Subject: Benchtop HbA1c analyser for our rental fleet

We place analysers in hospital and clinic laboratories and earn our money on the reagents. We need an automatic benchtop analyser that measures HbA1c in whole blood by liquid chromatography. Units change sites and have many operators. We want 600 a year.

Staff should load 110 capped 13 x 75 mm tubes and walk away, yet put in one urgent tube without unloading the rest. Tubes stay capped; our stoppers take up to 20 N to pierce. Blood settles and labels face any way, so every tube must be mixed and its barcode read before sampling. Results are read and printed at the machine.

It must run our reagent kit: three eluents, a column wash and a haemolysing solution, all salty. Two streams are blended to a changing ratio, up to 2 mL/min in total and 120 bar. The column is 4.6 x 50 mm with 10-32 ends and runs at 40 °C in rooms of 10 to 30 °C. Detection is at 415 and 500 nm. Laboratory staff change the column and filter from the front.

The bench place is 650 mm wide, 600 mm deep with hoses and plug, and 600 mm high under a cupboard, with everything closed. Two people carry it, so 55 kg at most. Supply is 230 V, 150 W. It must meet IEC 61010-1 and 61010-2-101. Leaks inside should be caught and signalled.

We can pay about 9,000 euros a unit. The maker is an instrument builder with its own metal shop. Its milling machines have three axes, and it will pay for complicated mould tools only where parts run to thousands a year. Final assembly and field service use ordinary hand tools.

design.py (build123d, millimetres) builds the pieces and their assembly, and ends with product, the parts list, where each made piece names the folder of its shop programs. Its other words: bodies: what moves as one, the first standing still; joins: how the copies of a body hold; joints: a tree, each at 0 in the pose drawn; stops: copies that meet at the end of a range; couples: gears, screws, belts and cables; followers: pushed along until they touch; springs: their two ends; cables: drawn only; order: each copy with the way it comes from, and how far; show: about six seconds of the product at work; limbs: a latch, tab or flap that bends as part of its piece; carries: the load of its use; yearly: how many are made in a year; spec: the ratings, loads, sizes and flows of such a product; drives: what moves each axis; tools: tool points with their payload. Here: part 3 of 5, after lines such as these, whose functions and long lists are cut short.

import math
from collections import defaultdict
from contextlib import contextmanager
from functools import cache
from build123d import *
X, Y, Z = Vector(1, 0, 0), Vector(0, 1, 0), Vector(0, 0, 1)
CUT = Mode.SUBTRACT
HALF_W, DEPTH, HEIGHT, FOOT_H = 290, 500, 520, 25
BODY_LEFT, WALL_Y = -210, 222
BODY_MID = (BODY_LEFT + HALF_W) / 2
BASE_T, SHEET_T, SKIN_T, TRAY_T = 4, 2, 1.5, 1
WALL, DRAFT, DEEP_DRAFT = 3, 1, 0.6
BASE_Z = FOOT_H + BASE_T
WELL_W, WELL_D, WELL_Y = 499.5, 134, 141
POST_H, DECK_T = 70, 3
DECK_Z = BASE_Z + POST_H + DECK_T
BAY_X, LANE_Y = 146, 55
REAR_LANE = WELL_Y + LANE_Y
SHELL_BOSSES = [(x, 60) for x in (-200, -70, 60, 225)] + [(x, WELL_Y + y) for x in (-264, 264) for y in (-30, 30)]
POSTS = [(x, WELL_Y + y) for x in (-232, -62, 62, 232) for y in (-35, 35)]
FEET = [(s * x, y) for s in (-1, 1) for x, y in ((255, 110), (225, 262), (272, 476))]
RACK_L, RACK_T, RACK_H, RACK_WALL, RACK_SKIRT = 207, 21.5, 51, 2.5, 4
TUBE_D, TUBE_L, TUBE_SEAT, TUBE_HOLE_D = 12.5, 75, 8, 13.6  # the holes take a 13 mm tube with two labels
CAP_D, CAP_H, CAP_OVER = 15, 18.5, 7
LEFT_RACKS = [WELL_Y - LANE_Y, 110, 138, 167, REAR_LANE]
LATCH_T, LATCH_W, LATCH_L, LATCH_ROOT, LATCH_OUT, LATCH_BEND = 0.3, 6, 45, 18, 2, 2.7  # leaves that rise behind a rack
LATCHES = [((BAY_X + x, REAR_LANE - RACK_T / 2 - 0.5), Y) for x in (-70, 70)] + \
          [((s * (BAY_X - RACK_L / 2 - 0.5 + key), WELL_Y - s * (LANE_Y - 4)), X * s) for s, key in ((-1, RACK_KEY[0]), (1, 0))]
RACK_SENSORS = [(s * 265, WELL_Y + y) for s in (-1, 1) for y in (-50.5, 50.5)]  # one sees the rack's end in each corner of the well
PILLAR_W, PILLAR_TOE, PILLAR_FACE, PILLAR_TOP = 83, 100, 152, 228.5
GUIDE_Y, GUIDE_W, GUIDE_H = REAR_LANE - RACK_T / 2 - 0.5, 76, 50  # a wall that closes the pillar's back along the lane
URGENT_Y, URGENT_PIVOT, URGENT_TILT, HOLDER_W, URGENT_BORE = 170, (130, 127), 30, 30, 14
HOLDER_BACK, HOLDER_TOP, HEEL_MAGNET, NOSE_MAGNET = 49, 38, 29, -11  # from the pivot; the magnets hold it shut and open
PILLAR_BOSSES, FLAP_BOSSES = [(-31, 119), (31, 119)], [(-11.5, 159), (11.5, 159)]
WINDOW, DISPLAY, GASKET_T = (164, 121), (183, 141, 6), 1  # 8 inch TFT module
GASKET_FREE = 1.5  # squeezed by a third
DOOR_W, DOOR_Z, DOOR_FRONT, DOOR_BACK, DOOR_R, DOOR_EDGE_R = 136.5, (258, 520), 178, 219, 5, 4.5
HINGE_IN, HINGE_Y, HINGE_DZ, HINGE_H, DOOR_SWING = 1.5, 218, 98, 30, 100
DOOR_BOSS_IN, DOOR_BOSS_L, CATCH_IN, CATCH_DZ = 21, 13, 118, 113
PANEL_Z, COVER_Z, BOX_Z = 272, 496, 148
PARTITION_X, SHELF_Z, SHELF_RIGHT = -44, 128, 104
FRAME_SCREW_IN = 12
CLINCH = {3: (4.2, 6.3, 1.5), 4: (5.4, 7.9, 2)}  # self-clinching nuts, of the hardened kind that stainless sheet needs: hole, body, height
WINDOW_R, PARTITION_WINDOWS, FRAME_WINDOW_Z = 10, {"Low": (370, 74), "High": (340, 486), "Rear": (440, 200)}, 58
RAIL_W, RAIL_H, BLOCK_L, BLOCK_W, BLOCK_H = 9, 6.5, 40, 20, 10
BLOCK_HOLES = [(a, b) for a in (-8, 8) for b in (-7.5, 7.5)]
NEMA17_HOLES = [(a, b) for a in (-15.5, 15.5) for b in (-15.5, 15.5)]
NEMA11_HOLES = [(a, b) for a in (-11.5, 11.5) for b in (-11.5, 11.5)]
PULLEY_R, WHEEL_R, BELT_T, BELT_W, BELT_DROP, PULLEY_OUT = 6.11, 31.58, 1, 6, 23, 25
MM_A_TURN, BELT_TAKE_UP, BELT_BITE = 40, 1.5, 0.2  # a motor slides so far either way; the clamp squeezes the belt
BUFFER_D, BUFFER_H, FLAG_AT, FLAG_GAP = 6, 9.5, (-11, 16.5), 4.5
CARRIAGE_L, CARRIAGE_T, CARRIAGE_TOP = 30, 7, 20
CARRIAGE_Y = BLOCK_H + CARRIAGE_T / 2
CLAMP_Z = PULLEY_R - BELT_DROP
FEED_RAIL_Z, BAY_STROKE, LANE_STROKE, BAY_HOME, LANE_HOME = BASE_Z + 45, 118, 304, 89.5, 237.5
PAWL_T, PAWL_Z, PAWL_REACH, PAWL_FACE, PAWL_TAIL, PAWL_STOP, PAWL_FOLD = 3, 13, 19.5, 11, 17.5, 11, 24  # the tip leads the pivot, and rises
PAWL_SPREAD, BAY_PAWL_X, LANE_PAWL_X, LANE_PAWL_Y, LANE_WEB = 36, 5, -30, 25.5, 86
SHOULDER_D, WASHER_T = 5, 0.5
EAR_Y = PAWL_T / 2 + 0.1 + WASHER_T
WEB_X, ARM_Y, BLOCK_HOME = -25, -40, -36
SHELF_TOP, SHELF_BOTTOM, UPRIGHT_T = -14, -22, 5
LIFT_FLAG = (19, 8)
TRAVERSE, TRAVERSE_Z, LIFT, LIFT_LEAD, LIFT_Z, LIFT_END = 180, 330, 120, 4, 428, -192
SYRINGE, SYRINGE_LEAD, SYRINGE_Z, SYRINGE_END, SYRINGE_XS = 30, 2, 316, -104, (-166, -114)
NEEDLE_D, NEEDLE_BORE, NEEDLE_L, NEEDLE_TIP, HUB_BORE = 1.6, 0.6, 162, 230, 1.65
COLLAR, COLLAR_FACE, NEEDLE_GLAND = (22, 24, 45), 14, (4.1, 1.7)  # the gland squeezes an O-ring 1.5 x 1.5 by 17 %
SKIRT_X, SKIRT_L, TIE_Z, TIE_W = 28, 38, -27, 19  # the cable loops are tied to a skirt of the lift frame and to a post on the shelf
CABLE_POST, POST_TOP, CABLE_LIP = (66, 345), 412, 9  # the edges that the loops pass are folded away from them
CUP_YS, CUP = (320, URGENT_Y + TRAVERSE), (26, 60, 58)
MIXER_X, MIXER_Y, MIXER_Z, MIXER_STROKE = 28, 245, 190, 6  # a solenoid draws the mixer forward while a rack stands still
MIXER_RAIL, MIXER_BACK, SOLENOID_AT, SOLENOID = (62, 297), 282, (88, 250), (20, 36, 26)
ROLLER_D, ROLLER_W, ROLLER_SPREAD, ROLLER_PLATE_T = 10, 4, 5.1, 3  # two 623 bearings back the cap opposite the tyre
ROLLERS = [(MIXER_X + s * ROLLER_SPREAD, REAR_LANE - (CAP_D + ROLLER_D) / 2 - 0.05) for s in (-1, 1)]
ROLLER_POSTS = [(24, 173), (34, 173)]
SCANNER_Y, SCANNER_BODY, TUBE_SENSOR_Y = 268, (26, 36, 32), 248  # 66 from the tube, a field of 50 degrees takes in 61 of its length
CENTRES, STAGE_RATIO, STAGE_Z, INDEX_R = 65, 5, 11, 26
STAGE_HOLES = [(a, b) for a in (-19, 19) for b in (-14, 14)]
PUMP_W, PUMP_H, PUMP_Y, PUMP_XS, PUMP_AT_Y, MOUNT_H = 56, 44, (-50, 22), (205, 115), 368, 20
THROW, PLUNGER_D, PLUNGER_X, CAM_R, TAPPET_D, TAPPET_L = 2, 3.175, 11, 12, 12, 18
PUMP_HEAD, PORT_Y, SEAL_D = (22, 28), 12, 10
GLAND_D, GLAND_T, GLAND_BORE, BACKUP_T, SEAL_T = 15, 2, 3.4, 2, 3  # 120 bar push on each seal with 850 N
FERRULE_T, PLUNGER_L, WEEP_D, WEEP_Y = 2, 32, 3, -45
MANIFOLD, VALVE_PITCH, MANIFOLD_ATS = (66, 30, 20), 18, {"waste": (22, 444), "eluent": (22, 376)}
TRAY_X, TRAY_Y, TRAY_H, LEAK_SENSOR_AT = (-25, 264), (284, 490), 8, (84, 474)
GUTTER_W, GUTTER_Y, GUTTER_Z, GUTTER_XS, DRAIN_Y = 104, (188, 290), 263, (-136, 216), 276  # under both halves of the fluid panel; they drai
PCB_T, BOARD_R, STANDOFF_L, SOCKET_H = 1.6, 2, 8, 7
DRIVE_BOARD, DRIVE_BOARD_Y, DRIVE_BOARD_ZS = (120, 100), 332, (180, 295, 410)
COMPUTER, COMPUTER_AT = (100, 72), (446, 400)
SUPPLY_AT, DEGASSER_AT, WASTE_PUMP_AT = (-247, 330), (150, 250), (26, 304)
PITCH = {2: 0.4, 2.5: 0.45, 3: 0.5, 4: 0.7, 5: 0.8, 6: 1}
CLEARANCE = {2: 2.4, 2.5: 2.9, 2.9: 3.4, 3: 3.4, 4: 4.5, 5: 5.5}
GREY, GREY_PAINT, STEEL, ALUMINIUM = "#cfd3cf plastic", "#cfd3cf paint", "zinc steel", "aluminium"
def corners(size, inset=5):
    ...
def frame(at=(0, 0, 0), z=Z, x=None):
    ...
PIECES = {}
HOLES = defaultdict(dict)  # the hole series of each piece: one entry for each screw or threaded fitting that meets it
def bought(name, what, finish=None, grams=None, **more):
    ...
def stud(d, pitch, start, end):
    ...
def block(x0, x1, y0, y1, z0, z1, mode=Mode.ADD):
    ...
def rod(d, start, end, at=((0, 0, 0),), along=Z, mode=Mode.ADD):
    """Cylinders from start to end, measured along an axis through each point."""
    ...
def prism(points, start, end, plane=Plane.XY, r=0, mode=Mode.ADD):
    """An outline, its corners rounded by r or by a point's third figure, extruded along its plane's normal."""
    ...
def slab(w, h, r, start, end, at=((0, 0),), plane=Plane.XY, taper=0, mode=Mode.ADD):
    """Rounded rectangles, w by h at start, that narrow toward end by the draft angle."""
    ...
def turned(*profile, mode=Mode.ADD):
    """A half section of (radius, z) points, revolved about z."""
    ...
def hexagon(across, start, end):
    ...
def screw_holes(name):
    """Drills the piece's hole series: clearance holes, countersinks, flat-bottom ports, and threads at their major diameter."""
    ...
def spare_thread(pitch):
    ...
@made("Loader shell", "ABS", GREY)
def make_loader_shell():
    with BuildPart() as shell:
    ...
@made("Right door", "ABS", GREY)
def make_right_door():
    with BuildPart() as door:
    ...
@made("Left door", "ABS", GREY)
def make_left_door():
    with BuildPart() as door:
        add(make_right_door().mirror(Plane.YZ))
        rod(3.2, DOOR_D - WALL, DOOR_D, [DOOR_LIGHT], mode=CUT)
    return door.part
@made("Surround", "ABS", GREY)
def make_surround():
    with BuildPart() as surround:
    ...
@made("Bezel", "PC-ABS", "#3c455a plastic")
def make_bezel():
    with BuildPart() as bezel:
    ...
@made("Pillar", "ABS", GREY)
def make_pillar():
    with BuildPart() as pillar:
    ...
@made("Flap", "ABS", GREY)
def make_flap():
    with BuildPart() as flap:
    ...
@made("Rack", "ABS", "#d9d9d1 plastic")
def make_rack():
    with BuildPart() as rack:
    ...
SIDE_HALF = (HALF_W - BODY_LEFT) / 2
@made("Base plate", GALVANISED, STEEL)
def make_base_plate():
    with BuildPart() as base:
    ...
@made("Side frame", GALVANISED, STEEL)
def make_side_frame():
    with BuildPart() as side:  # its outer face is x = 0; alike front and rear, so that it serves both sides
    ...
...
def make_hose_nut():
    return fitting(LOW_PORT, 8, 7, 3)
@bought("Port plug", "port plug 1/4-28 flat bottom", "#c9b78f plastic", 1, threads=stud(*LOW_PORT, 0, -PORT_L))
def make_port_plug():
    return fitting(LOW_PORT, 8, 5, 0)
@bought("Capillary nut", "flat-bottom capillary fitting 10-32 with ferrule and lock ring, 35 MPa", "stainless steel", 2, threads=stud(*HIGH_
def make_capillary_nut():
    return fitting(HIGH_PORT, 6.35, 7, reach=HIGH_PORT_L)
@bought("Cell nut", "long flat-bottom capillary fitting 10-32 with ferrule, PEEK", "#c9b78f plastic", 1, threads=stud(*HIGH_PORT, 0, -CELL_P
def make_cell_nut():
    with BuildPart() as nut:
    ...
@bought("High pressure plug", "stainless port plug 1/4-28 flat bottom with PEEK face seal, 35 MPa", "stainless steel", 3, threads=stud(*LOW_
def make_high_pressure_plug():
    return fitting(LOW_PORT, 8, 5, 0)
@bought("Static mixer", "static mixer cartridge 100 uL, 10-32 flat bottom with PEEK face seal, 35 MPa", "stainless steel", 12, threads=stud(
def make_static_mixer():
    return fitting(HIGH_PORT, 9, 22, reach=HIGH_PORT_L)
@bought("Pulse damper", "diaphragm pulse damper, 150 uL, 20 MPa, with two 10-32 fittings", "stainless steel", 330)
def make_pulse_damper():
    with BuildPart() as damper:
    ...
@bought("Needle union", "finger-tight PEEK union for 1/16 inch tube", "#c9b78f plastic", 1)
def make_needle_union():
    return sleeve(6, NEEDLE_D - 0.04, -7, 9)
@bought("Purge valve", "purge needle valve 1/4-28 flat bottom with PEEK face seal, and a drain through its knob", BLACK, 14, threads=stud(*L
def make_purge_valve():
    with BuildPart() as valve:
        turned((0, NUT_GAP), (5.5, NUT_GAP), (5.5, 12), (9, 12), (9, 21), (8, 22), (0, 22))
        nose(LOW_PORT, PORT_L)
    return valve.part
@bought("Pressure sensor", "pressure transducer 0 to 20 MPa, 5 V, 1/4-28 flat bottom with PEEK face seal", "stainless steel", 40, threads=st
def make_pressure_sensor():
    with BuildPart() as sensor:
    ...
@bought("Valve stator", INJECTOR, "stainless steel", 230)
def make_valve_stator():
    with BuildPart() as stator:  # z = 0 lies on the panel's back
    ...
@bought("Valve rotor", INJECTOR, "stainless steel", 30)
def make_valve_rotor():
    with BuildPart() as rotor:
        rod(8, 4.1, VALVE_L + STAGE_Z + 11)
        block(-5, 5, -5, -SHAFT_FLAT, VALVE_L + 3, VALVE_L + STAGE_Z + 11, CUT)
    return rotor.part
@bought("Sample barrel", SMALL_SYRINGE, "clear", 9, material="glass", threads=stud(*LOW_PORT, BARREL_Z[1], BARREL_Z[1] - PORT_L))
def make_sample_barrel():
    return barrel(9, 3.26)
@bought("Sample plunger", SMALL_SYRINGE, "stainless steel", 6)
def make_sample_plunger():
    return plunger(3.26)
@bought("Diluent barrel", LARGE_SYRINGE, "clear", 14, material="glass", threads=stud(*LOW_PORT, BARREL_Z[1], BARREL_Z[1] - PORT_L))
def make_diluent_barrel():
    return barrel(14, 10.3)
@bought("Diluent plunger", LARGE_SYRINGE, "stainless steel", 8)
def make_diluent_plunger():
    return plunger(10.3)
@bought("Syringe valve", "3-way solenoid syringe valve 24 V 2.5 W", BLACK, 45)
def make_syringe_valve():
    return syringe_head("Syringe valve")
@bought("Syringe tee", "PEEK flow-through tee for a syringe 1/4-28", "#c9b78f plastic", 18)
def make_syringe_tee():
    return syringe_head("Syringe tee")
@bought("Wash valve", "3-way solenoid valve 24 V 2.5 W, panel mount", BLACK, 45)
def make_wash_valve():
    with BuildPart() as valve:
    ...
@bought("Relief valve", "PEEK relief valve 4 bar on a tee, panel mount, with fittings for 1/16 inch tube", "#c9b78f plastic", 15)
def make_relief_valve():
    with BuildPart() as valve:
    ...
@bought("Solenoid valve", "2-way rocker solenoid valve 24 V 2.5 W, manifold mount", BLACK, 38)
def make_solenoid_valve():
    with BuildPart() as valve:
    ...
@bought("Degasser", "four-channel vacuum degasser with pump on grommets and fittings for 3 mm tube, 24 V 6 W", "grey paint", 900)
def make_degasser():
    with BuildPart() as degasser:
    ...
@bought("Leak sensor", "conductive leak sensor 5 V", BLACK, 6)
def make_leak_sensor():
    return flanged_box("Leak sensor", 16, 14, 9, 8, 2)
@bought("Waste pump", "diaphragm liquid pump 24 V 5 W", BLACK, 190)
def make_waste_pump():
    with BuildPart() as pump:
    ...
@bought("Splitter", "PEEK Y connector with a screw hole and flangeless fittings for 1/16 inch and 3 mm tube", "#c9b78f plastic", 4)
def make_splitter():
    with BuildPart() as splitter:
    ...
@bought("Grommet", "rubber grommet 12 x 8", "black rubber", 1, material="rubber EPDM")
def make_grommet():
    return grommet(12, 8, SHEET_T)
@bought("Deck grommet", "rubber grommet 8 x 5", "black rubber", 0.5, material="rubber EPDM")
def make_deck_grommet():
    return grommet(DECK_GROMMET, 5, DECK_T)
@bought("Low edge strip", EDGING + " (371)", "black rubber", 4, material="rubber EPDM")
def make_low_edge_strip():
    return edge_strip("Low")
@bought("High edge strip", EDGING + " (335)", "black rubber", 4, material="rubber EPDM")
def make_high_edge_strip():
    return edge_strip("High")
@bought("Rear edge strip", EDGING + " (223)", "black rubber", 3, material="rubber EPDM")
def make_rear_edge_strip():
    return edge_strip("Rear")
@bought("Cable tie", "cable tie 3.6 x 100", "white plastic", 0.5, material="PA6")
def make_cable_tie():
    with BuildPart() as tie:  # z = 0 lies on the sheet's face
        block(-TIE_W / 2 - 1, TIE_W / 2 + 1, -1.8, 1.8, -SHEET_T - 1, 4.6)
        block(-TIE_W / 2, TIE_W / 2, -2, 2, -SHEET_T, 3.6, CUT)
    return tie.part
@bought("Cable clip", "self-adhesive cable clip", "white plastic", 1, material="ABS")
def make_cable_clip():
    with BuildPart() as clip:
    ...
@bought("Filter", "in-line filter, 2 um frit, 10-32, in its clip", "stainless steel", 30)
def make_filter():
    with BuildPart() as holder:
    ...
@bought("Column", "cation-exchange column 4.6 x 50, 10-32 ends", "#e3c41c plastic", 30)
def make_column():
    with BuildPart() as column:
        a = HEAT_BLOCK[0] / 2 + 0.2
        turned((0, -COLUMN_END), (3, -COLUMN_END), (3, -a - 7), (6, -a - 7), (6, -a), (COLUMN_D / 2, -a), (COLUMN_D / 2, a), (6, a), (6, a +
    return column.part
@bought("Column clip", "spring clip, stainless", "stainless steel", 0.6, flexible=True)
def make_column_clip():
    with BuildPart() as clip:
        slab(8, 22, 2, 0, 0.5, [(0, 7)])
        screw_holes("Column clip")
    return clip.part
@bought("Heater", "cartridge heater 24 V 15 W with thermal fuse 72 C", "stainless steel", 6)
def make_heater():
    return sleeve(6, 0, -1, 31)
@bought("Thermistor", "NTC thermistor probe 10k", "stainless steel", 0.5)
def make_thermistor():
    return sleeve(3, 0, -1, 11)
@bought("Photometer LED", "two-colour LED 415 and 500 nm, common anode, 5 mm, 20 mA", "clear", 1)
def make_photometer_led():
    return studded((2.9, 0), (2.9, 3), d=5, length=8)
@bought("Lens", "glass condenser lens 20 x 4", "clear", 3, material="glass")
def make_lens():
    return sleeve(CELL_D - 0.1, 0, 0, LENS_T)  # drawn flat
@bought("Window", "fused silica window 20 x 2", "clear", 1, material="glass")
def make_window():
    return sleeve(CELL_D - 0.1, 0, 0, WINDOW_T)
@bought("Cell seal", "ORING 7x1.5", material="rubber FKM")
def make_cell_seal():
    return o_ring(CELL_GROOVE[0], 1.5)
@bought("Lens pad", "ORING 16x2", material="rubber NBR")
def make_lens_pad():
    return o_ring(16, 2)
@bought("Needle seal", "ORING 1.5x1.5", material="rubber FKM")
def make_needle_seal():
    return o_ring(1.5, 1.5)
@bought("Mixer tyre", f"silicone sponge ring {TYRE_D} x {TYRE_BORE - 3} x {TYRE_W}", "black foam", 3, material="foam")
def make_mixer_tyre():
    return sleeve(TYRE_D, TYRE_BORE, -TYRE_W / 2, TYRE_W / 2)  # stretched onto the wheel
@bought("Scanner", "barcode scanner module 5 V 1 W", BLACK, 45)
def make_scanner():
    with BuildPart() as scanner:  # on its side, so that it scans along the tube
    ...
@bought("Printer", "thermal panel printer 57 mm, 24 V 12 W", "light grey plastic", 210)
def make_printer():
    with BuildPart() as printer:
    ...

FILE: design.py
@bought("Display", "8 inch TFT touch display 800 x 600, 5 V 3 W", "#2257b8 plastic", 330)
def make_display():
    with BuildPart() as display:
        slab(*DISPLAY[:2], 1, -DISPLAY[2], 0)
    return display.part


@bought("Display gasket", "adhesive foam gasket 1.5 mm", "black foam", 2, material="foam")
def make_display_gasket():
    with BuildPart() as gasket:
        slab(WINDOW[0] + 14, WINDOW[1] + 9, 1, -GASKET_FREE, 0)
        slab(WINDOW[0] + 1, WINDOW[1] + 2, 0, -GASKET_FREE, 0, mode=CUT)
    return gasket.part


@bought("Computer", "Pico-ITX computer board 24 V 10 W with LVDS, USB, RS232 and RS485", "green", 150)
def make_computer():
    with BuildPart() as computer:
        slab(*COMPUTER, 2, 0, PCB_T)
        block(-20, 15, -18, 18, PCB_T, 12)
        block(-42, -36, -24, 24, PCB_T, 9)
        for along, wide, high in PORTS:
            block(COMPUTER[0] / 2 - 14, COMPUTER[0] / 2 + 2, -along - wide / 2, -along + wide / 2, PCB_T, PCB_T + high)
        screw_holes("Computer")
    return computer.part


@bought("Power supply", "enclosed power supply 100 to 240 V, 24 V 6.5 A 150 W", ALUMINIUM, 480)
def make_power_supply():
    with BuildPart() as supply:
        block(-15, 15, -80, 67, 0, 97)
        block(0, 15, 67, 79, 12, 85)  # terminals
        screw_holes("Power supply")
    return supply.part


@bought("Mains inlet", "IEC 60320 C14 inlet with filter and two T2.5A fuses", BLACK, 60)
def make_mains_inlet():
    with BuildPart() as inlet:
        slab(28, 32.5, 2, -34, 0)
        slab(30, 50, 5, 0, 2.5)
        prism([(-12, -9), (12, -9), (12, 3), (7, 8), (-7, 8), (-12, 3)], -14, 2.5, mode=CUT)
        screw_holes("Mains inlet")
    return inlet.part


@bought("Mains switch", "SWITCH rocker")
def make_mains_switch():
    with BuildPart() as switch:
        block(-9.5, 9.5, -6.35, 6.35, -11, 0)
        block(-3.9, 3.9, -2.4, 2.4, -17.1, -11)
        block(-10.5, 10.5, -7.5, 7.5, 0, 2)
        prism([(-8.3, 2), (8.3, 2), (8.3, 5.1), (-8.3, 3.1)], -5, 5, Plane.XZ)
    return switch.part


@bought("Switch boot", "insulating boot for a rocker switch", "black rubber", 2, material="rubber")
def make_switch_boot():
    with BuildPart() as boot:
        block(-10.8, 10.8, -7.7, 7.7, -20, -3)
        block(-9, 9, -6, 6, -19, -3, CUT)  # stretched by 5 % on the switch
        rod(2, -20, -19, [(-2.5, 0), (2.5, 0)], mode=CUT)
    return boot.part


@bought("Earth stud", "STUD M4x10")
def make_earth_stud():
    return sleeve(4, 0, 0, 10)


@bought("Earth lug", "ring terminal M4 with toothed washer", "brass", 1)
def make_earth_lug():
    with BuildPart() as lug:
        rod(8, 0, 1)
        block(-2, 2, -14, 0, 0, 1)
        block(-2, 2, -14, -8, 1, 4)
        screw_holes("Earth lug")
    return lug.part


@bought("Earth nut", "ISO4032 M4")
def make_earth_nut():
    return hex_nut(4, 7, 3.2)


@bought("Fan", "fan 80 x 25, 24 V 2 W", BLACK, 85)
def make_fan():
    with BuildPart() as fan:
        slab(80, 80, 4, 0, 25)
        Hole(38)
        rod(32, 0, 25)
        with PolarLocations(27, 7):
            with Locations(Location((0, 0, 12.5), (35, 0, 0))):
                Box(23, 16, 1.2)
        screw_holes("Fan")
    return fan.part


@bought("Bulkhead", "bulkhead union M6, barbed at both ends for 1.6 bore hose", "white plastic", 2, threads=stud(6, 1, 0, -9))
def make_bulkhead():
    with BuildPart() as union:
        rod(2.2, -15, 10)
        rod(6, -9, 0)
        hexagon(10, 0, 4)
        rod(1.2, -15, 10, mode=CUT)
    return union.part


@bought("Drain", "flush tank outlet M6 with seal, barbed for 1.6 bore hose", "white plastic", 1, threads=stud(6, 1, 0, -7))
def make_drain():
    with BuildPart() as outlet:
        turned((0.7, -13), (1.1, -13), (1.1, -7), (3, -7), (3, 0), (6, 0), (5.5, 0.6), (2, 0.6), (0.7, -2))
    return outlet.part


@bought("Level socket", "panel jack socket 3.5, two poles, M6 bush", "steel", 2, threads=stud(6, 1, 0, -9))
def make_level_socket():
    with BuildPart() as jack:
        rod(6, -9, 0)
        rod(5, -15, -9)
        hexagon(9, 0, 2)
        rod(3.6, -13, 2, mode=CUT)
    return jack.part


@bought("Bulkhead nut", "ISO4035 M6")
def make_bulkhead_nut():
    return hex_nut(6, 10, 3.2)


DOOR_HINGE, LID_HINGE = "cranked door hinge 30 with stop at 100 deg", "small butt hinge 40 with stop at 100 deg"
HINGE_FOOT = DOOR_FRONT + DOOR_BOSS_L - HINGE_Y

@bought("Hinge leaf", DOOR_HINGE, STEEL, 14)
def make_hinge_leaf():
    with BuildPart() as leaf:
        half, back = HINGE_H / 2, WALL_Y - HINGE_Y
        block(-18, -0.3, 1.5, back, -half, half)
        block(-18, -6, 0, back, -half, half)
        rod(5, -half, half)
        rod(5.2, -5, 5, mode=CUT)
        rod(2.5, -5, 5)
        screw_holes("Hinge leaf")
    return leaf.part


@bought("Hinge crank", DOOR_HINGE, STEEL, 18)
def make_hinge_crank():
    with BuildPart() as crank:
        half = HINGE_H / 2
        prism([(-3, 0), (-4.5, 0), (-4.5, HINGE_FOOT + 1.5), (-25, HINGE_FOOT + 1.5), (-25, HINGE_FOOT), (-3, HINGE_FOOT)], -half, half)
        block(-4, 0, -1.5, 0, -4.9, 4.9)
        rod(5, -4.9, 4.9)
        rod(2.56, -5, 5, mode=CUT)
        screw_holes("Hinge crank")
    return crank.part


@bought("Lid hinge leaf", LID_HINGE, "stainless steel", 7)
def make_lid_hinge_leaf():
    with BuildPart() as leaf:  # the axis is z; the case's underside is y = 1.7
        block(-26, -1, 0.7, 1.7, -20, 20)
        rod(3.4, -20, 20)
        rod(3.6, -7, 7, mode=CUT)
        rod(1.5, -7, 7)
        screw_holes("Lid hinge leaf")
    return leaf.part


@bought("Lid hinge flap", LID_HINGE, "stainless steel", 3)
def make_lid_hinge_flap():
    with BuildPart() as flap:
        block(-1.7, -0.7, 1.8, 16, -16, 16)
        block(-1.2, -0.2, 0.9, 2.4, -6.9, 6.9)
        rod(3.4, -6.9, 6.9)
        rod(1.56, -7, 7, mode=CUT)
        screw_holes("Lid hinge flap")
    return flap.part


CATCH_L, CATCH_BUSH = WALL_Y - DOOR_FRONT - WALL - 3, 5.5


@bought("Door catch", "magnetic door catch with reed switch", BLACK, 14)
def make_door_catch():
    with BuildPart() as catch:
        slab(12, 20, 2, 0, CATCH_L)
        rod(CATCH_BUSH, -SHEET_T - 1, 0)
        screw_holes("Door catch")
    return catch.part


@bought("Reed switch", "reed switch in flat case, normally open, 15 to 20 ampere-turns", BLACK, 2)
def make_reed_switch():
    with BuildPart() as switch:
        block(-3, 4.5, -10, 10, 0, 11)
        block(4.5, 12, -10, 10, 0, 2)
        screw_holes("Reed switch")
    return switch.part


@bought("Door magnet", "MAGNET 6x3")
def make_door_magnet():
    return sleeve(6, 0, 0, 3)


@bought("Small magnet", "MAGNET 4x2")
def make_small_magnet():
    return sleeve(4, 0, 0, 2)


@bought("Status light", "panel LED with resistor, 24 V 10 mA, with light pipe 3", "white", 1)
def make_status_light():
    return studded((2.5, 0), (2.5, 6), d=3, length=WALL + 0.2)


@bought("Blood tube", "blood collection tube 13 x 75", "clear", 5, material="PET", prop=True)
def make_blood_tube():
    with BuildPart() as tube:
        r = TUBE_D / 2
        with BuildSketch(Plane.XZ):
            with BuildLine():
                RadiusArc((0, 0), (r, r), -r)
                Polyline((r, r), (r, TUBE_L), (r - 1, TUBE_L), (r - 1, r))
                RadiusArc((r - 1, r), (0, 1), r - 1)
                Line((0, 1), (0, 0))
            make_face()
        revolve(axis=Axis.Z)
    return tube.part


@bought("Tube cap", "safety cap with pierced rubber stopper, 13 mm", "#6a2fd5 plastic", 2, prop=True)
def make_tube_cap():
    with BuildPart() as cap:
        r, inner, low, slit = CAP_D / 2, TUBE_D / 2, CAP_OVER - CAP_H, NEEDLE_D / 2 + 0.2
        turned((inner, low), (r + 0.2, low), (r + 0.2, low + 2), (r, low + 2.4), (r, CAP_OVER - 0.8), (r - 0.8, CAP_OVER), (3.2, CAP_OVER), (2.4, CAP_OVER - 3),
               (slit, CAP_OVER - 3), (slit, 0), (inner, 0))
        with Locations((0, 0, low + 9.5)), PolarLocations(r, 12):
            Box(0.6, 1.2, 13, mode=CUT)
    return cap.part


# ---------------------------------------------------------------- the assembly, in the order in which it is put together

PLACES, BODIES, WHERE, SCREWS = defaultdict(list), defaultdict(list, frame=[]), {}, {}
JOINS, JOINTS, STOPS, COUPLES, FOLLOWERS, SPRINGS, DRIVES, ORDER = [], [], [], [], [], [], [], []
BENCHES = [ORDER]
CLINCHED = defaultdict(lambda: defaultdict(list))  # the nuts of each sheet, by the side that they are pressed in from
THIN_SHEETS = {"Side frame", "Partition", "Fluid panel", "Sampler shelf", "Urgent bracket", "Bay bracket", "Lane bracket", "Bay pusher", "Lane pusher",
               "Lift frame", "Syringe frame", "Motor plate"}


def listed(v):
    return [round(c, 3) + 0.0 for c in v]


def piece_of(copy):
    return copy.rpartition("-")[0]


class Bench:
    """A frame in which copies are placed. Each placing is one step of the order of assembly."""

    def __init__(self, place=Location(), body="frame"):
        self.place, self.body = place, body

    def at(self, at=(0, 0, 0), z=Z, x=None, body=None):
        return Bench(self.place * frame(at, z, x), body or self.body)

    def point(self, *p):
        return listed((self.place * Location(Vector(*p))).position)

    def own(self, p):
        return (self.place.inverse() * Location(p)).position

    def way(self, v):
        return listed((self.place * Location(v)).position - self.place.position)

    def copy(self, piece, at=(0, 0, 0), z=Z, x=None, body=None):
        PLACES[piece].append(self.place * frame(at, z, x))
        name = f"{piece}-{len(PLACES[piece])}"
        WHERE[name] = PLACES[piece][-1]
        BODIES[body or self.body].append(name)
        return name

    def step(self, copies, come, travel=30, **how):
        BENCHES[-1].append({"put": copies, **({"from": self.way(come), "travel": travel} if come else {}), **how})
        return copies

    def put(self, piece, at=(0, 0, 0), z=Z, x=None, come=None, body=None, travel=40):
        return self.step([self.copy(piece, at, z, x, body)], come or z, travel)[0]

    def each(self, piece, points, z=Z, x=None, come=None, travel=20):
        return self.step([self.copy(piece, p, z, x) for p in points], come or z, travel)

    def hole(self, copy, at, along, d, depth, pitch=0, sink=0):
        own = Bench(WHERE[copy].inverse() * self.place)
        hole = dict(at=tuple(own.point(at)), along=tuple(own.way(along)), d=d, depth=round(depth, 2), pitch=pitch, sink=sink)
        HOLES[piece_of(copy)].setdefault((hole["at"], hole["along"]), hole)

    def clinch(self, sheet, at, along, d):
        """A nut pressed into the far side of a sheet."""
        self.hole(sheet, at, along, CLINCH[d][0], SHEET_T)
        body = next(name for name, copies in BODIES.items() if sheet in copies)
        nut = self.copy({3: "Small clinch nut", 4: "Large clinch nut"}[d], at + along * SHEET_T, along, body=body)
        CLINCHED[sheet][tuple(self.way(along))].append(nut)
        join("press", (nut, sheet))

    def tap(self, copy, at, along, d, pitch, engaged):
        if piece_of(copy) in THIN_SHEETS and engaged > SHEET_T + 1:
            return self.clinch(copy, at, along, d)
        self.hole(copy, at, along, d, engaged + (spare_thread(pitch) if "folder" in PIECES[piece_of(copy)] else 0.5), pitch)

    def screws(self, standard, d, length, points, up, grip, through=(), into=None):
        """Screws whose heads bear at the points; they pass through grip, and draw it against the tapped copy."""
        size = f"{d:g}x{length:g}" if standard == "TAPPING" else f"M{d:g}x{length:g}"
        piece, what = f"{HEADS[standard]} {size}", f"{standard} {size}"
        PIECES[piece], SCREWS[piece] = {"bought": what + " with locking patch DIN 267-28" * (what in PATCHED)}, (standard, d, length)
        for p in map(Vector, points):
            for copy in through:
                self.hole(copy, p, -up, CLEARANCE[d], grip, sink=2.24 * d * (standard == "ISO10642"))
            if into:
                self.tap(into, p - up * grip, -up, d, PITCH[d], length - grip)
        return self.each(piece, points, up, travel=length + 2)

    def set_screw(self, hub, tip, up, wall, length=4):
        """A set screw through a hub's wall, whose tip bears on the shaft; it is set with threadlocker."""
        self.hole(hub, Vector(tip) + up * wall, -up, 3, wall + 0.5, PITCH[3])
        return self.screws("ISO4026", 3, length, [Vector(tip) + up * length], up, 0)

    def screw_in(self, piece, points, up, into, x=None):
        """Bought parts that have a threaded stud of their own."""
        thread = PIECES[piece]["threads"][0]
        for p in points:
            self.tap(into, Vector(p), -up, thread["d"], thread["pitch"], abs(thread["to"][2]))
        return self.each(piece, points, up, x, travel=10)

    def joint(self, name, kind, at, axis, span=None, moves=None, **more):
        JOINTS.append({"name": name, "type": kind, "on": self.body, "moves": moves or name, "at": self.point(at), "axis": self.way(axis), **({"range": span} if span else {}), **more})

    def motor(self, case, rotor, body, at, z, x=None, travel=30):
        return self.step([self.copy(case, at, z, x), self.copy(rotor, at, z, x, body)], -z, travel)


@contextmanager
def group(name, come, travel=100, **how):
    """What is put together aside, and then goes in as one."""
    BENCHES.append([])
    yield
    steps = BENCHES.pop()
    steps[0] = {"put": steps[0]["put"]}
    BENCHES[-1] += [{"group": name, "steps": steps}, {"put": ["@" + name], **(how or {"from": listed(come), "travel": travel})}]


def join(kind, *pairs):
    JOINS.extend([a, b, kind] for a, b in pairs)


def drive(joint, by, rated, peak, speed):
    DRIVES.append({"joint": joint, "by": list(by), "rated": round(rated, 2), "peak": round(peak, 2), "speed": speed, "brake": False})


STEPPER_RATED, STEPPER_PEAK, BELT_YIELD, SCREW_YIELD = 0.25, 0.4, 0.9, 0.35  # N m running and holding; efficiencies
FULL_TORQUE_RPM = 600  # above it a stepper's torque falls with its speed
SENSORS, MOTORS, FITTINGS = {}, {}, {}


def guide(bench, name, web, rail_piece, stroke, drawn):
    """A rail along x on the face z = 0 with its block and two buffers."""
    _, slider = bench.step([bench.copy(rail_piece), bench.copy("Rail block", (drawn, 0, 0), body=name)], Z, 12)
    free = [x for x in rail_holes(stroke) if x > 0 and abs(x - drawn) > BLOCK_L / 2 + 3.5]
    bench.screws("ISO4762", 3, 8, [(x, 0, 3) for x in sorted({*free[::3], free[-1]})], Z, 3, into=web)
    reach = (BLOCK_L + BUFFER_D) / 2  # the buffers only take shear, and are tapped into the sheet
    for buffer, end in zip(bench.screw_in("Buffer", [(-reach, 0, 0), (stroke + reach, 0, 0)], Z, web), (-drawn, stroke - drawn)):
        STOPS.append({"joint": name, "at": end, "between": [slider, buffer]})
    bench.joint(name, "slide", (drawn, 0, BLOCK_H / 2), X, [-drawn, stroke - drawn])
    return slider


def optical_sensor(bench, sheet, t):
    """A sensor on the face z = 0 of a sheet; gives the end of its lead."""
    bench.hole(sheet, Vector(-EYE_BUSH[1], 0, 0), -Z, EYE_BUSH[0] + 0.2, t)
    eye = bench.put("Optical sensor", travel=12)
    bench.tap(eye, Vector(3, 0, 0), Z, 3, PITCH[3], 4)
    bench.screws("ISO7380", 3, 6, [(3, 0, -t)], -Z, t, [sheet], eye)
    return bench.body, bench.point(-EYE_BUSH[1], 0, -DECK_T - 1), bench.way(-Z)


def home_switch(bench, name, web):
    switch = bench.put("Home switch", travel=12)
    bench.screws("ISO7380", 3, 6, [(-6.5, 0, 2), (6.5, 0, 2)], Z, 2, [switch], web)
    SENSORS[name] = bench

def with_flag(bench, name, piece, at, along, *path):
    """A piece that gets its flag pin on the press, and then goes in along the path."""
    with group(name + " flag", None, path=[bench.way(move) for move in path]):
        copy = bench.put(piece)
        join("press", (bench.put("Flag pin", at, along, travel=18), copy))
    return copy


def belt_axis(bench, name, web, kind, stroke, speed, drawn=0):
    """Motor, belt, idler, rail and home switch on a web; gives the carriage and its block."""
    face, rotor_body, idler_body = bench.at(z=Y, x=X), name + " motor", name + " idler"
    motor_at, idler_at = Vector(-PULLEY_OUT, BELT_DROP, 0), Vector(stroke + PULLEY_OUT, BELT_DROP, 0)
    case, rotor = face.motor("Stepper case", "Stepper rotor", rotor_body, motor_at - Z * SHEET_T, Z, -X)
    MOTORS[name] = face.at(motor_at - Z * SHEET_T, Z, -X)
    face.screws("ISO7380", 3, 6, [motor_at + Vector(p) for p in NEMA17_HOLES], Z, SHEET_T, into=case)
    hub = face.at(motor_at + Z, Z, -X, rotor_body)
    pulley = hub.put("Pulley", travel=24)
    hub.set_screw(pulley, (0, 2, 12), Y, 6, 5)
    inner, idler = face.step([face.copy("Idler sleeve", idler_at), face.copy("Idler wheel", idler_at, body=idler_body)], Z, 12)
    face.screws("ISO7380", 3, 14, [idler_at + Z * 10], Z, 10, into=web)
    loop = face.step([face.copy(kind + " belt", motor_at + Z * 2.5)], None, in_place="wound")[0]  # endless, and laid on with the motor slid in
    slider = guide(face, name, web, kind + " rail", stroke, drawn)
    home_switch(face.at((FLAG_AT[0], -FLAG_AT[1], 0)), name, web)
    moving = bench.at((drawn, 0, 0), body=name)
    carriage = with_flag(moving, name, "Belt carriage", (FLAG_AT[0], FLAG_GAP, FLAG_AT[1]), Y, Y * 20)
    face.joint(rotor_body, "hinge", motor_at, Z)
    face.joint(idler_body, "hinge", idler_at, Z)
    COUPLES.append({"follows": rotor_body, "drive": name, "ratio": 360 / MM_A_TURN, "between": [pulley, carriage], "belt": loop})
    COUPLES.append({"follows": idler_body, "drive": rotor_body, "between": [idler, pulley], "belt": loop})
    drive(name, (case, rotor), *(torque * BELT_YIELD * 2000 * math.pi / MM_A_TURN for torque in (STEPPER_RATED, STEPPER_PEAK)), speed)
    return moving, carriage, slider


def clamp_belt(moving, carriage):
    clamp = moving.put("Belt clamp", (0, 0, CLAMP_Z), come=Y, travel=20)
    moving.screws("ISO7380", 3, 8, [(x, CARRIAGE_Y, CLAMP_Z - SHEET_T) for x in (-3.5, 3.5)], -Z, SHEET_T, [clamp], carriage)


def feeder(bench, name, kind, stroke, speed, pawl_x, pawl_ys):
    """One of the four rack drives under the deck; its pawls park clear of the racks."""
    with group(name + " drive", Z):
        web = bench.put(kind + " bracket")
        moving, carriage, slider = belt_axis(bench, name, web, kind, stroke, speed)
        moving.screws("ISO7380", 3, 10, [(x, BLOCK_H + CARRIAGE_T, z) for x, z in BLOCK_HOLES], Y, CARRIAGE_T, [carriage], slider)
        clamp_belt(moving, carriage)
        pusher = moving.put(kind + " pusher")
        moving.screws("ISO7380", 3, 8, [(x, CARRIAGE_Y, PUSHER_TOP) for x in (4.5, 11.5)], Z, SHEET_T, [pusher], carriage)
        for k, y in enumerate(pawl_ys, 1):
            out, body = Y if y > 0 else -Y, f"{name} pawl {k}"
            pivot = Vector(pawl_x, y, PAWL_Z)
            stop = moving.screws("ISO4762", 3, 4, [pivot - out * EAR_Y - Z * PAWL_STOP], out, 0, into=pusher)[0]
            moving.clinch(pusher, pivot - out * EAR_Y, -out, 3)
            moving.put("Pawl washer", pivot - out * EAR_Y, out, travel=10)  # the screw's shoulder seats on it, and leaves the pawl 0.2 of play
            pawl = moving.put("Pawl", pivot, -Y, X, out, body, 10)
            moving.put("Pawl screw", pivot - out * (EAR_Y - WASHER_T), out, travel=10)
            # a rack folds the pawl as it comes back under it, and its own weight raises it again
            moving.joint(body, "hinge", pivot, Y, [0, PAWL_FOLD], holds_by="load")
            STOPS.extend({"joint": body, "at": at, "between": [pawl, stop]} for at in (0, PAWL_FOLD))
    bench.screws("ISO4762", 4, 6, [(x, -15, BASE_Z + SHEET_T - FEED_RAIL_Z) for x in (14, stroke / 2 + 16, stroke + 18)], Z, SHEET_T, [web], BASE)


def screw_axis(bench, name, web, kind, stroke, lead, end, speed):
    """Lead screw motor, rail, carriage, end bearing and home switch on a slide frame; gives the carriage."""
    face, rotor_body = bench.at((WEB_X, 0, BLOCK_HOME), X, -Z), name + " motor"
    slider = guide(face, name, web, kind + " rail", stroke, 0)
    home_switch(face.at((-LIFT_FLAG[1], LIFT_FLAG[0], 0)), name, web)
    moving = bench.at((0, 0, BLOCK_HOME), body=name)
    carriage = with_flag(moving, name, "Screw carriage", (WEB_X + FLAG_GAP, *LIFT_FLAG), X, *((X * 6.5, -Y * 50) if kind == "Lift" else (X * 50,)))
    moving.screws("ISO7380", 3, 8, [(WEB_X + BLOCK_H + UPRIGHT_T, y, z) for z, y in BLOCK_HOLES], X, UPRIGHT_T, [carriage], slider)
    nut = moving.put(kind + " nut", (0, 0, SHELF_BOTTOM), come=-Z, travel=14)
    moving.screws("ISO7380", 3, 10, [(0, y, SHELF_BOTTOM - 3.5) for y in (-8, 8)], -Z, 3.5, [nut], carriage)
    case, screw = bench.motor(kind + " motor case", kind + " lead screw", rotor_body, (0, 0, 0), -Z, -X, 10 - end)
    MOTORS[name] = bench.at(z=-Z, x=-X)
    bench.screws("ISO7380", 3, 6, [(x, y, -SHEET_T) for x, y in NEMA17_HOLES if x > 0 or y < 0], -Z, SHEET_T, [web], case)
    outer, inner = bench.step([bench.copy("Screw bearing outer", (0, 0, end), -Z), bench.copy("Screw bearing inner", (0, 0, end), -Z, body=rotor_body)], -Z, 12)
    join("press", (outer, web))
    join("snap", (bench.put("Screw clip", (0, 0, end - 1), -Z, -X, X, rotor_body, 12), screw))
    bench.joint(rotor_body, "hinge", (0, 0, 0), Z)
    COUPLES.append({"follows": rotor_body, "drive": name, "ratio": 360 / lead, "between": [screw, nut], "unit": True})
    running = STEPPER_RATED * min(1, FULL_TORQUE_RPM * lead / 60 / speed)
    drive(name, (case, screw), *(torque * SCREW_YIELD * 2000 * math.pi / lead for torque in (running, STEPPER_PEAK)), speed)
    return moving, carriage


def belt_stage(bench, name, holder, speed, span=None):
    """Motor plate, motor and belt stage of 5 to 1 on a shaft that stands out of the holder."""
    rotor_body, motor_at = name + " motor", Vector(CENTRES, 0, 0)
    plate = bench.put("Motor plate")
    bench.screws("ISO7380", 3, 8, [(*p, 0) for p in STAGE_HOLES], Z, SHEET_T, [plate], holder)
    case, rotor = bench.motor("Stepper case", "Stepper rotor", rotor_body, motor_at - Z * SHEET_T, Z)
    MOTORS[name] = bench.at(motor_at - Z * SHEET_T)
    bench.screws("ISO7380", 3, 6, [motor_at + Vector(p) for p in NEMA17_HOLES], Z, SHEET_T, into=case)
    home_switch(bench.at((0, INDEX_R, 0)), name, plate)
    shaft, hub = bench.at(body=name), bench.at(motor_at + Z * (STAGE_Z + 8), -Z, -X, rotor_body)
    wheel = with_flag(shaft, name, "Large pulley", (0, INDEX_R, FLAG_GAP), Z, Z * 26)
    shaft.set_screw(wheel, (0, -SHAFT_FLAT, 5.5), -Y, 10 - SHAFT_FLAT, 5)
    pulley = hub.put("Pulley", come=-Z, travel=24)
    hub.set_screw(pulley, (0, 2, 12), Y, 6, 5)
    loop = bench.step([bench.copy("Stage belt", (0, 0, STAGE_Z + 0.5))], None, in_place="wound")[0]  # endless, and laid on with the motor slid in
    bench.joint(name, "hinge", (0, 0, 0), Z, span)
    bench.joint(rotor_body, "hinge", motor_at, Z)
    COUPLES.append({"follows": rotor_body, "drive": name, "between": [pulley, wheel], "belt": loop})
    drive(name, (case, rotor), *(torque * BELT_YIELD * STAGE_RATIO for torque in (STEPPER_RATED, STEPPER_PEAK)), speed)


def ports(bench, name, piece, points, up, into):
    """Fittings in their ports; the tubes end at their mouths."""
    copies = bench.screw_in(piece, points, up, into)
    length = {"Check valve": 12, "Cell nut": 14, "Pressure sensor": 32, "Static mixer": 22}.get(piece, 7)
    FITTINGS[name] = [(bench.body, bench.point(Vector(p) + up * length), bench.way(up)) for p in points]
    return copies


def pump(name, x):
    bench = WORLD.at((x, PUMP_AT_Y, BASE_Z + TRAY_T + MOUNT_H + PUMP_H / 2))
    turning, half = bench.at(body=name), PUMP_W / 2
    with group(name, Z):
        body = bench.put("Pump body")
        bearings = [[bench.copy("Bearing outer", X * s * half, X * s), turning.copy("Bearing inner", X * s * half, X * s)] for s in (-1, 1)]
        cams = []
        for s in (-1, 1):
            cam = turning.at((s * PLUNGER_X, 0, s * THROW), X * s, Y)
            with group(f"{name} cam {len(cams) + 1}", Z, 45):
                eccentric = cam.put("Eccentric")
                ring = cam.put("Cam bearing", (0, 0, -2.5), travel=8)
            join("press", (ring, eccentric))
            cams.append((cam, eccentric, ring))
        with group(name + " shaft", -X, 90):  # one bearing is pressed up to the shaft's head, and goes into the body by its flange
            shaft = turning.put("Cam shaft", z=X, x=Y)
            bench.step(bearings[0], X, 90)
        bench.step(bearings[1], X, 30)  # the other is pressed by both rings at once, with the shaft's head on the anvil
        for outer, inner in bearings:
            join("press", (outer, body), (inner, shaft))
        for k, (cam, eccentric, ring) in enumerate(cams):
            cam.set_screw(eccentric, (0, SHAFT_FLAT - THROW, -5.5), Y, 8.75 + THROW - SHAFT_FLAT, 5)
            rod_body = f"{name} plunger {k + 1}"
            line = bench.at((PLUNGERS[k][0], -CAM_R, 0), -Y)
            tappet = line.put("Tappet", body=rod_body, travel=45)
            seat = TAPPET_L + FERRULE_T
            line.put("Plunger", (0, 0, TAPPET_L), body=rod_body)
            spring = line.put("Plunger spring", (0, 0, seat))
            for piece, z in (("Seal gland", 0), ("Backup ring", 2 * GLAND_T), ("Plunger seal", 2 * GLAND_T + BACKUP_T)):
                line.put(piece, (0, 0, seat + SPRING_L + z), travel=20)
            line.joint(rod_body, "slide", (0, 0, TAPPET_L / 2), Z, [-THROW, THROW])
            FOLLOWERS.append({"joint": rod_body, "between": [tappet, ring], "toward": -1})
            SPRINGS.append({"copy": spring, "from": [rod_body, line.point(0, 0, seat)], "to": ["frame", line.point(0, 0, seat + SPRING_L)]})
        front = bench.at((0, PUMP_Y[0], 0))
        head = front.put("Pump head", come=-Y, travel=25)
        front.screws("ISO4762", 4, 30, [(x, -PUMP_HEAD[0], 0) for x in (-23, 23)], -Y, PUMP_HEAD[0], [head], body)
        for side, up in (("in", -Z), ("out", Z)):
            ports(front, f"{name} {side}", "Check valve", [Vector(x, -PORT_Y, 0) + up * PUMP_HEAD[1] / 2 for x, _, _ in PLUNGERS], up, head)
        belt_stage(bench.at((half + SHEET_T, 0, 0), X, Y), name, body, 190)
        feet = [(s * x, y, -PUMP_H / 2) for s in (-1, 1) for x, y in ((21, -32), (23.5, 6))]
        mounts = bench.screw_in("Rubber mount", feet, -Z, body)
    for mount, at in zip(mounts, feet):
        bench.screws("ISO7380", 4, 10, [Vector(at) - Z * (MOUNT_H + TRAY_T + BASE_T)], -Z, TRAY_T + BASE_T, [BASE, TRAY], mount)


def board_on_standoffs(bench, piece, holes, sheet):
    """A board over the face z = 0 of a sheet."""
    for p in holes:
        bench.hole(sheet, Vector(p), -Z, 4.2, SHEET_T)
    join("press", *[(post, sheet) for post in bench.each("Standoff", [(*p, -SHEET_T) for p in holes], come=-Z, travel=12)])
    board = bench.put(piece, (0, 0, STANDOFF_L), travel=15)
    bench.screws("ISO7045", 3, 6, [(*p, STANDOFF_L + PCB_T) for p in holes], Z, PCB_T, [board] * (piece == "Computer"))
    return bench.at((0, 0, STANDOFF_L + PCB_T))


WORLD = Bench()
ON_BASE, ON_TRAY = WORLD.at((0, 0, BASE_Z)), WORLD.at((0, 0, BASE_Z + TRAY_T))

# Base, rack drives and what stands on the base
BASE = WORLD.step([WORLD.copy("Base plate", (0, 0, FOOT_H))], None)[0]
WORLD.screw_in("Foot", [(*p, FOOT_H) for p in FEET], -Z, BASE)
ON_BASE.each("Foot nut", FEET)
CLOSED_UP = {f"rack {k + 1}": y - LEFT_RACKS[0] - k * RACK_T for k, y in enumerate(LEFT_RACKS) if k}
for side, bay, lane in ((1, "infeed", "index"), (-1, "outfeed", "return")):
    well = WORLD.at((0, WELL_Y, FEED_RAIL_Z), Z, X * side)
    feeder(well.at((BAY_X + CARRIAGE_Y, -BAY_HOME, 0), Z, Y), bay, "Bay", BAY_STROKE, 30, BAY_PAWL_X, (CARRIAGE_Y - PAWL_SPREAD, CARRIAGE_Y + PAWL_SPREAD))
    feeder(well.at((LANE_HOME, LANE_WEB, 0), Z, -X), lane, "Lane", LANE_STROKE, 50, LANE_PAWL_X, (LANE_PAWL_Y,))
SUPPLY = ON_BASE.at(SUPPLY_AT)
SUPPLY.screws("ISO7380", 3, 8, [(0, y, -BASE_T) for y in (-48, 0, 48)], -Z, BASE_T, [BASE], SUPPLY.put("Power supply"))
EARTHS = [ON_BASE.at((x, y), Z, way) for x, y, way in ((-222, 470, X), (-272, 440, Y), (-270, 461, Y), (-272, 420, Y))]
for bench in EARTHS:
    bench.screws("ISO7045", 4, 5, [(0, 0, 1)], Z, 1, [bench.put("Earth lug")], BASE)
TRAY = ON_BASE.put("Drip tray", (sum(TRAY_X) / 2, sum(TRAY_Y) / 2))  # the screws through it are bedded in silicone
SPLITTERS = [ON_TRAY.at((x, PUMP_AT_Y - 14)) for x in PUMP_XS] + [ON_TRAY.at((178, 430))]
for bench in SPLITTERS:
    bench.screws("ISO7380", 3, 14, [(0, 0, 9)], Z, 9 + TRAY_T, [bench.put("Splitter"), TRAY], BASE)
for name, x in zip(("pump A", "pump B"), PUMP_XS):
    pump(name, x)
WASTE_PUMP = ON_TRAY.at(WASTE_PUMP_AT)
WASTE_PUMP.screws("ISO4762", 4, 8, [(x, 0, 3) for x in (-25, 25)], Z, 3 + TRAY_T, [WASTE_PUMP.put("Waste pump"), TRAY], BASE)
LEAK_SENSOR = ON_TRAY.at(LEAK_SENSOR_AT)
LEAK_SENSOR.screws("ISO7380", 3, 8, [(x, 0, 2) for x in (-12, 12)], Z, 2 + TRAY_T, [LEAK_SENSOR.put("Leak sensor"), TRAY], BASE)
MANIFOLDS = {name: ON_TRAY.at(at) for name, at in MANIFOLD_ATS.items()}
for name, nuts in (("waste", ("Tube nut", "Hose nut", "Tube nut", "Hose nut")), ("eluent", ("Hose nut", "Hose nut", "Hose nut", "Tube nut"))):
    bench = MANIFOLDS[name]
    with group(name + " manifold", Z):
        manifold = bench.put("Manifold")
        for k, x in enumerate((-VALVE_PITCH, 0, VALVE_PITCH)):
            bench.screws("ISO7380", 3, 10, [(x, y, MANIFOLD[2] + 4) for y in (-10.5, 10.5)], Z, 4, [bench.put("Solenoid valve", (x, 0, MANIFOLD[2]))], manifold)
            ports(bench, f"{name} valve {k + 1}", nuts[k], [(x, -MANIFOLD[1] / 2, 7)], -Y, manifold)
        ports(bench, name + " common", nuts[3], [(MANIFOLD[0] / 2, 3, 7)], X, manifold)
        bench.screw_in("Port plug", [(-MANIFOLD[0] / 2, 3, 7)], -X, manifold)
    bench.screws("ISO4762", 3, 25, [(x, -9, MANIFOLD[2]) for x in (-29.5, 29.5)], Z, MANIFOLD[2] + TRAY_T, [manifold, TRAY], BASE)

# Side frames and bay wall
FRAMES, FRAME_XS = [], (BODY_LEFT + FRAME_SCREW_IN, HALF_W - FRAME_SCREW_IN)
for s in (-1, 1):
    bench = ON_BASE.at((BODY_MID + s * (SIDE_HALF - SKIN_T), FRAME_MID), Z, X * s)
    FRAMES.append(bench.put("Side frame"))
    if s < 0:
        bench.step([bench.copy("Low edge strip", (0, 0, FRAME_WINDOW_Z), X)], None, in_place="opened")
    bench.screws("ISO4762", 4, 6, [(-12, y, SHEET_T) for y in (-68, 68)], Z, SHEET_T, FRAMES[-1:], BASE)
BAY_WALL = WORLD.put("Bay wall", (0, WALL_Y, 0), travel=120)
for side_frame, x in zip(FRAMES, FRAME_XS):
    WORLD.screws("ISO7380", 3, 6, [(x, WALL_Y, 120)], -Y, SHEET_T, [BAY_WALL], side_frame)

# Deck, loader shell, pillar and urgent holder
DECK_POSTS = ON_BASE.screw_in("Deck post", POSTS, Z, BASE)
ON_DECK = WORLD.at((0, 0, DECK_Z))
PIVOT = WORLD.at((0, *URGENT_PIVOT), body="urgent holder")
PILLAR_FRONT = WORLD.at((0, PILLAR_FACE, DECK_Z), -Y)
with group("loader top", Z, path=[[0, 0, 9], [0, -10, 0], [0, 0, 130]]):
    DECK = ON_DECK.put("Deck", (0, WELL_Y))
    ON_DECK.put("Deck grommet", REED_WAY, travel=8)
    LEAVES = []
    for at, way in LATCHES:
        bench = ON_DECK.at(at, Z, way)
        LEAVES.append(bench.put("Rack latch", come=-Z, travel=10))
        bench.screws("ISO4762", 2, 3, [(-LATCH_L - x, 0, -DECK_T - LATCH_T) for x in (6, 14)], -Z, LATCH_T, LEAVES[-1:], DECK)
    RACK_EYES = [optical_sensor(ON_DECK.at((x, y), Z, -X if x > 0 else X), DECK, DECK_T) for x, y in RACK_SENSORS]
    SHELL = WORLD.put("Loader shell", (0, 0, FOOT_H), travel=120)
    ON_DECK.screws("TAPPING", 2.9, 13, [(*p, -DECK_T) for p in SHELL_BOSSES], -Z, DECK_T, [DECK])
    REED = ON_DECK.at((HOLDER_W / 2 + 6, URGENT_PIVOT[0] + REED_MAGNET[0] - REED_OFFSET))
    REED.screws("ISO7380", 3, 5, [(8, y, 2) for y in (-6, 6)], Z, 2, [REED.put("Reed switch")], DECK)
    lane_guide = ON_DECK.put("Lane guide", (0, GUIDE_Y))
    ON_DECK.screws("ISO7380", 3, 5, [(-x, y, SHEET_T) for x, y in ROLLER_POSTS], Z, SHEET_T, [lane_guide], DECK)
    for at in ROLLER_POSTS:
        ON_DECK.hole(lane_guide, Vector(*at, SHEET_T), -Z, CLEARANCE[3], SHEET_T)
        ON_DECK.tap(DECK, Vector(at), -Z, 3, PITCH[3], DECK_T)
    posts = ON_DECK.each("Deck post", [(*at, SHEET_T) for at in ROLLER_POSTS])
    bench = ON_DECK.at((0, 0, SHEET_T + POST_H + ROLLER_PLATE_T))
    plate = bench.put("Roller plate", (MIXER_X, ROLLERS[0][1], -ROLLER_PLATE_T))
    for k, (post, at, roller) in enumerate(zip(posts, ROLLER_POSTS, ROLLERS), 1):
        bench.screws("ISO7380", 3, 10, [(*at, 0)], Z, ROLLER_PLATE_T, [plate], post)
        bench.put("Pawl washer", roller, travel=10)
        bench.step([bench.copy("Roller inner", (*roller, WASHER_T)), bench.copy("Roller outer", (*roller, WASHER_T), body=f"roller {k}")], Z, 10)
        bench.screws("ISO7380", 3, 8, [(*roller, WASHER_T + ROLLER_W)], Z, WASHER_T + ROLLER_W, into=plate)
        bench.joint(f"roller {k}", "hinge", (*roller, WASHER_T + ROLLER_W / 2), Z)
    with group("pillar", Z, 140):
        URGENT_BRACKET = ON_DECK.put("Urgent bracket", (0, URGENT_PIVOT[0]))
        with group("urgent holder", Z, 50):
            HOLDER = PIVOT.put("Urgent holder")
            join("glue", (PIVOT.put("Door magnet", (HOLDER_W / 2 - HOLDER_SEAT_L, *REED_MAGNET), X, travel=6), HOLDER))
            CATCH = [PIVOT.put("Door magnet", at, along, come=-along, travel=6) for at, along in CATCH_MAGNETS]  # 9 N each on the steel bracket: 5 N at the knob open it
            join("glue", *[(magnet, HOLDER) for magnet in CATCH])
            PILLAR_FRONT.put("Flap", body="urgent holder")
            WORLD.at(body="urgent holder").screws("TAPPING", 2.9, 25, [(x, URGENT_PIVOT[0] + HOLDER_BACK, z) for x, z in FLAP_BOSSES], Y, 18, [HOLDER])
        join("press", (PIVOT.put("Pivot pin", (-17.5, 0, 0), X), HOLDER))
        PILLAR_FRONT.put("Pillar", travel=130)
        WORLD.screws("TAPPING", 2.9, 9.5, [(x, PILLAR_TOE + 12 + SHEET_T, z) for x, z in PILLAR_BOSSES], Y, SHEET_T, [URGENT_BRACKET])
    ON_DECK.screws("ISO7380", 3, 8, [(x, y, -DECK_T) for x, y in ((-7, 141), (7, 141), (-24, 160))], -Z, DECK_T, [DECK], URGENT_BRACKET)
for post, at in zip(DECK_POSTS, POSTS):
    ON_DECK.screws("ISO10642", 3, 10, [(*at, 0)], Z, DECK_T, [DECK], post)
for side_frame, x in zip(FRAMES, FRAME_XS):
    WORLD.screws("ISO7380", 3, 6, [(x, WALL_Y, PANEL_Z - 6.5)], -Y, SHEET_T, [BAY_WALL], side_frame)
WORLD.joint("urgent holder", "hinge", (0, *URGENT_PIVOT), X, [0, URGENT_TILT], holds_by=[CATCH[0], URGENT_BRACKET])
STOPS.extend({"joint": "urgent holder", "at": at, "between": [HOLDER, URGENT_BRACKET]} for at in (0, URGENT_TILT))
GUTTERS = [WORLD.at((x, DRAIN_Y, GUTTER_Z + TRAY_T)) for x in GUTTER_XS]
for bench in GUTTERS:
    with group(f"gutter {GUTTERS.index(bench) + 1}", Z, 40):
        gutter = bench.put("Gutter", (0, sum(GUTTER_Y) / 2 - DRAIN_Y, -TRAY_T))
        bench.hole(gutter, Vector(), -Z, 6.2, TRAY_T)
        bench.put("Drain", travel=16)
        bench.put("Bulkhead nut", (0, 0, -TRAY_T), -Z, travel=16)
    bench.screws("ISO7380", 3, 4, [(x, WALL_Y + 15 - DRAIN_Y, 0) for x in (-40, 40)], Z, TRAY_T, [gutter], BAY_WALL)  # bedded in silicone

# Partition with the needle unit, cups, mixer, scanner and boards
LIFT_FRAME = WORLD.at((0, REAR_LANE - ARM_Y, LIFT_Z), body="traverse")
LEFT_OF_PARTITION = WORLD.at((PARTITION_X - SHEET_T, 0, 0), -X, Y)
ON_SHELF = WORLD.at((0, 0, SHELF_Z))
with group("sampler", Z, path=[[0, 28, 0], [0, 0, 520]]):
    PARTITION = WORLD.put("Partition", (PARTITION_X, 0, 0))
    WORLD.step([WORLD.copy(size + " edge strip", (PARTITION_X, *at), X) for size, at in PARTITION_WINDOWS.items()], None, in_place="opened")
    LOADER_BOARD, PUMP_BOARD, SAMPLER_BOARD = [
        board_on_standoffs(LEFT_OF_PARTITION.at((DRIVE_BOARD_Y, -z)), "Drive board", BOARD_HOLES["Drive board"], PARTITION) for z in DRIVE_BOARD_ZS]
    COMPUTER_FACE = board_on_standoffs(LEFT_OF_PARTITION.at((COMPUTER_AT[0], -COMPUTER_AT[1])), "Computer", corners(COMPUTER, 4), PARTITION)
    moving, carriage, slider = belt_axis(WORLD.at((PARTITION_X, TRAVERSE_HOME, TRAVERSE_Z), Z, -Y), "traverse", PARTITION, "Traverse", TRAVERSE, 150,
                                         TRAVERSE_HOME - REAR_LANE + ARM_Y)
    clamp_belt(moving, carriage)
    with group("lift", X, 60):
        web = LIFT_FRAME.put("Lift frame")
        arm, needle_carriage = screw_axis(LIFT_FRAME, "lift", web, "Lift", LIFT, LIFT_LEAD, LIFT_END, 80)
        with group("needle", Z, path=[[0, 0, -24], [0, -40, 0]]):
            hub = arm.put("Needle hub", (0, ARM_Y, SHELF_BOTTOM))
            join("weld", (WORLD.put("Needle", (0, REAR_LANE, NEEDLE_TIP), -Y, Z, -Z, "lift", 20), hub))  # laser weld
        arm.set_screw(needle_carriage, (0, ARM_Y - 2.98, SHELF_BOTTOM + 4), -Y, 4.02)
        join("crimp", (WORLD.put("Needle union", (0, REAR_LANE, NEEDLE_TIP + NEEDLE_L), body="lift", travel=10), "Needle-1"))  # its nut closes a ferrule on the needle, and can be undone
        foot = LIFT_FRAME.at((0, ARM_Y, LIFT_END))
        with group("wash collar", -Z, 20):
            collar = foot.put("Wash collar")
            foot.put("Needle seal", (0, 0, -NEEDLE_GLAND[1] / 2), travel=5)
            ports(foot, "collar", "Tube nut", [(-COLLAR_FACE, 0, z) for z in COLLAR_PORTS], -X, collar)
        foot.screws("ISO7380", 3, 8, [(-4, y, SHEET_T) for y in (-8, 8)], Z, SHEET_T, [web], collar)
    moving.screws("ISO7380", 3, 12, [(x, BLOCK_H + CARRIAGE_T + SHEET_T, z) for x, z in BLOCK_HOLES], Y, CARRIAGE_T + SHEET_T, [web, carriage], slider)
    with group("shelf", X, 130):
        SHELF = ON_SHELF.put("Sampler shelf")
        bench = ON_SHELF.at((0, sum(CUP_YS) / 2))
        cup = bench.put("Dilution cup")
        bench.screws("ISO7380", 3, 8, [(x, 0, -SHEET_T) for x in (-7, 7)], -Z, SHEET_T, [SHELF], cup)
        for name, nut, y in zip(("cup", "wash well"), ("Tube nut", "Hose nut"), CUP_YS):
            ports(ON_SHELF, name, nut, [(0, y, 0)], -Z, cup)
        TUBE_EYE = optical_sensor(ON_SHELF.at((0, TUBE_SENSOR_Y), Z, -Y), SHELF, SHEET_T)
        SCANNER = ON_SHELF.at((MIXER_X, SCANNER_Y + SCANNER_BODY[1] / 2))
        SCANNER.screws("ISO7380", 3, 6, [(0, y, -SHEET_T) for y in (-10, 10)], -Z, SHEET_T, [SHELF], SCANNER.put("Scanner"))
        track = ON_SHELF.at(MIXER_RAIL, Z, -Y)
        _, slider = track.step([track.copy("Syringe rail"), track.copy("Rail block", body="mixer slide")], Z, 12)
        track.screws("ISO4762", 3, 8, [(x, 0, 3) for x in rail_holes(SYRINGE)[2:]], Z, 3, into=SHELF)
        buffer = track.screw_in("Buffer", [(-(BLOCK_L + BUFFER_D) / 2, 0, 0)], Z, SHELF)[0]
        bench = WORLD.at((MIXER_X, MIXER_Y, MIXER_Z), body="mixer slide")
        with group("mixer", Z):
            bracket = bench.put("Mixer bracket")
            case, rotor = bench.motor("Mixer motor case", "Mixer motor rotor", "mixer", (0, 0, 0), -Z, -X)
            MOTORS["mixer"] = bench.at(z=-Z, x=-X)
            bench.screws("ISO4762", 2.5, 5, [(*p, -SHEET_T) for p in NEMA11_HOLES], -Z, SHEET_T, [bracket], case)
            spindle = bench.at((0, 0, -10.5), body="mixer")
            wheel = spindle.put("Mixer wheel", come=-Z, travel=16)
            spindle.set_screw(wheel, (0, 2, -7.8), Y, 6, 5)
            spindle.step([spindle.copy("Mixer tyre")], None, in_place="opened")
        track.at(body="mixer slide").screws("ISO7380", 3, 5, [(*p, BLOCK_H + SHEET_T) for p in BLOCK_HOLES], Z, SHEET_T, [bracket], slider)
        PULL = ON_SHELF.at(SOLENOID_AT)
        coil, core = PULL.step([PULL.copy("Solenoid frame"), PULL.copy("Solenoid plunger", body="mixer slide")], -Y, 55)
        PULL.screws("ISO7380", 3, 6, [(0, y, -SHEET_T) for y in (-12, 12)], -Z, SHEET_T, [SHELF], coil)
        PULL.at(body="mixer slide").screws("ISO7380", 3, 8, [(0, MIXER_BACK - SOLENOID_AT[1], SOLENOID[2] / 2)], Y, SHEET_T, [bracket], core)
        track.joint("mixer slide", "slide", (0, 0, BLOCK_H / 2), X, [0, MIXER_STROKE])
        STOPS.extend({"joint": "mixer slide", "at": at, "between": pair} for at, pair in ((0, [slider, buffer]), (MIXER_STROKE, [core, coil])))
        drive("mixer slide", (coil, core), 8, 8, 100)
        bench.joint("mixer", "hinge", (0, 0, 0), Z)
        drive("mixer", (case, rotor), 0.05, 0.06, 1420)
        bench = ON_SHELF.at(CABLE_POST)
        post = bench.put("Cable post")
        bench.screws("ISO7380", 3, 6, [(-13, y, SHEET_T) for y in (-9, 9)], Z, SHEET_T, [post], SHELF)
    ON_SHELF.screws("ISO7380", 4, 6, [(PARTITION_X + SHEET_T, y, -13) for y in (250, 290, 335)], X, SHEET_T, [SHELF], PARTITION)
    TIES = [WORLD.at((CABLE_POST[0] - SHEET_T, CABLE_POST[1], LIFT_Z + TIE_Z), -X, Y), LIFT_FRAME.at((SKIRT_X, 0, TIE_Z), X, Y)]
    for bench, sheet in zip(TIES, (post, web)):
        join("tie", (bench.step([bench.copy("Cable tie")], None, in_place="tied")[0], sheet))
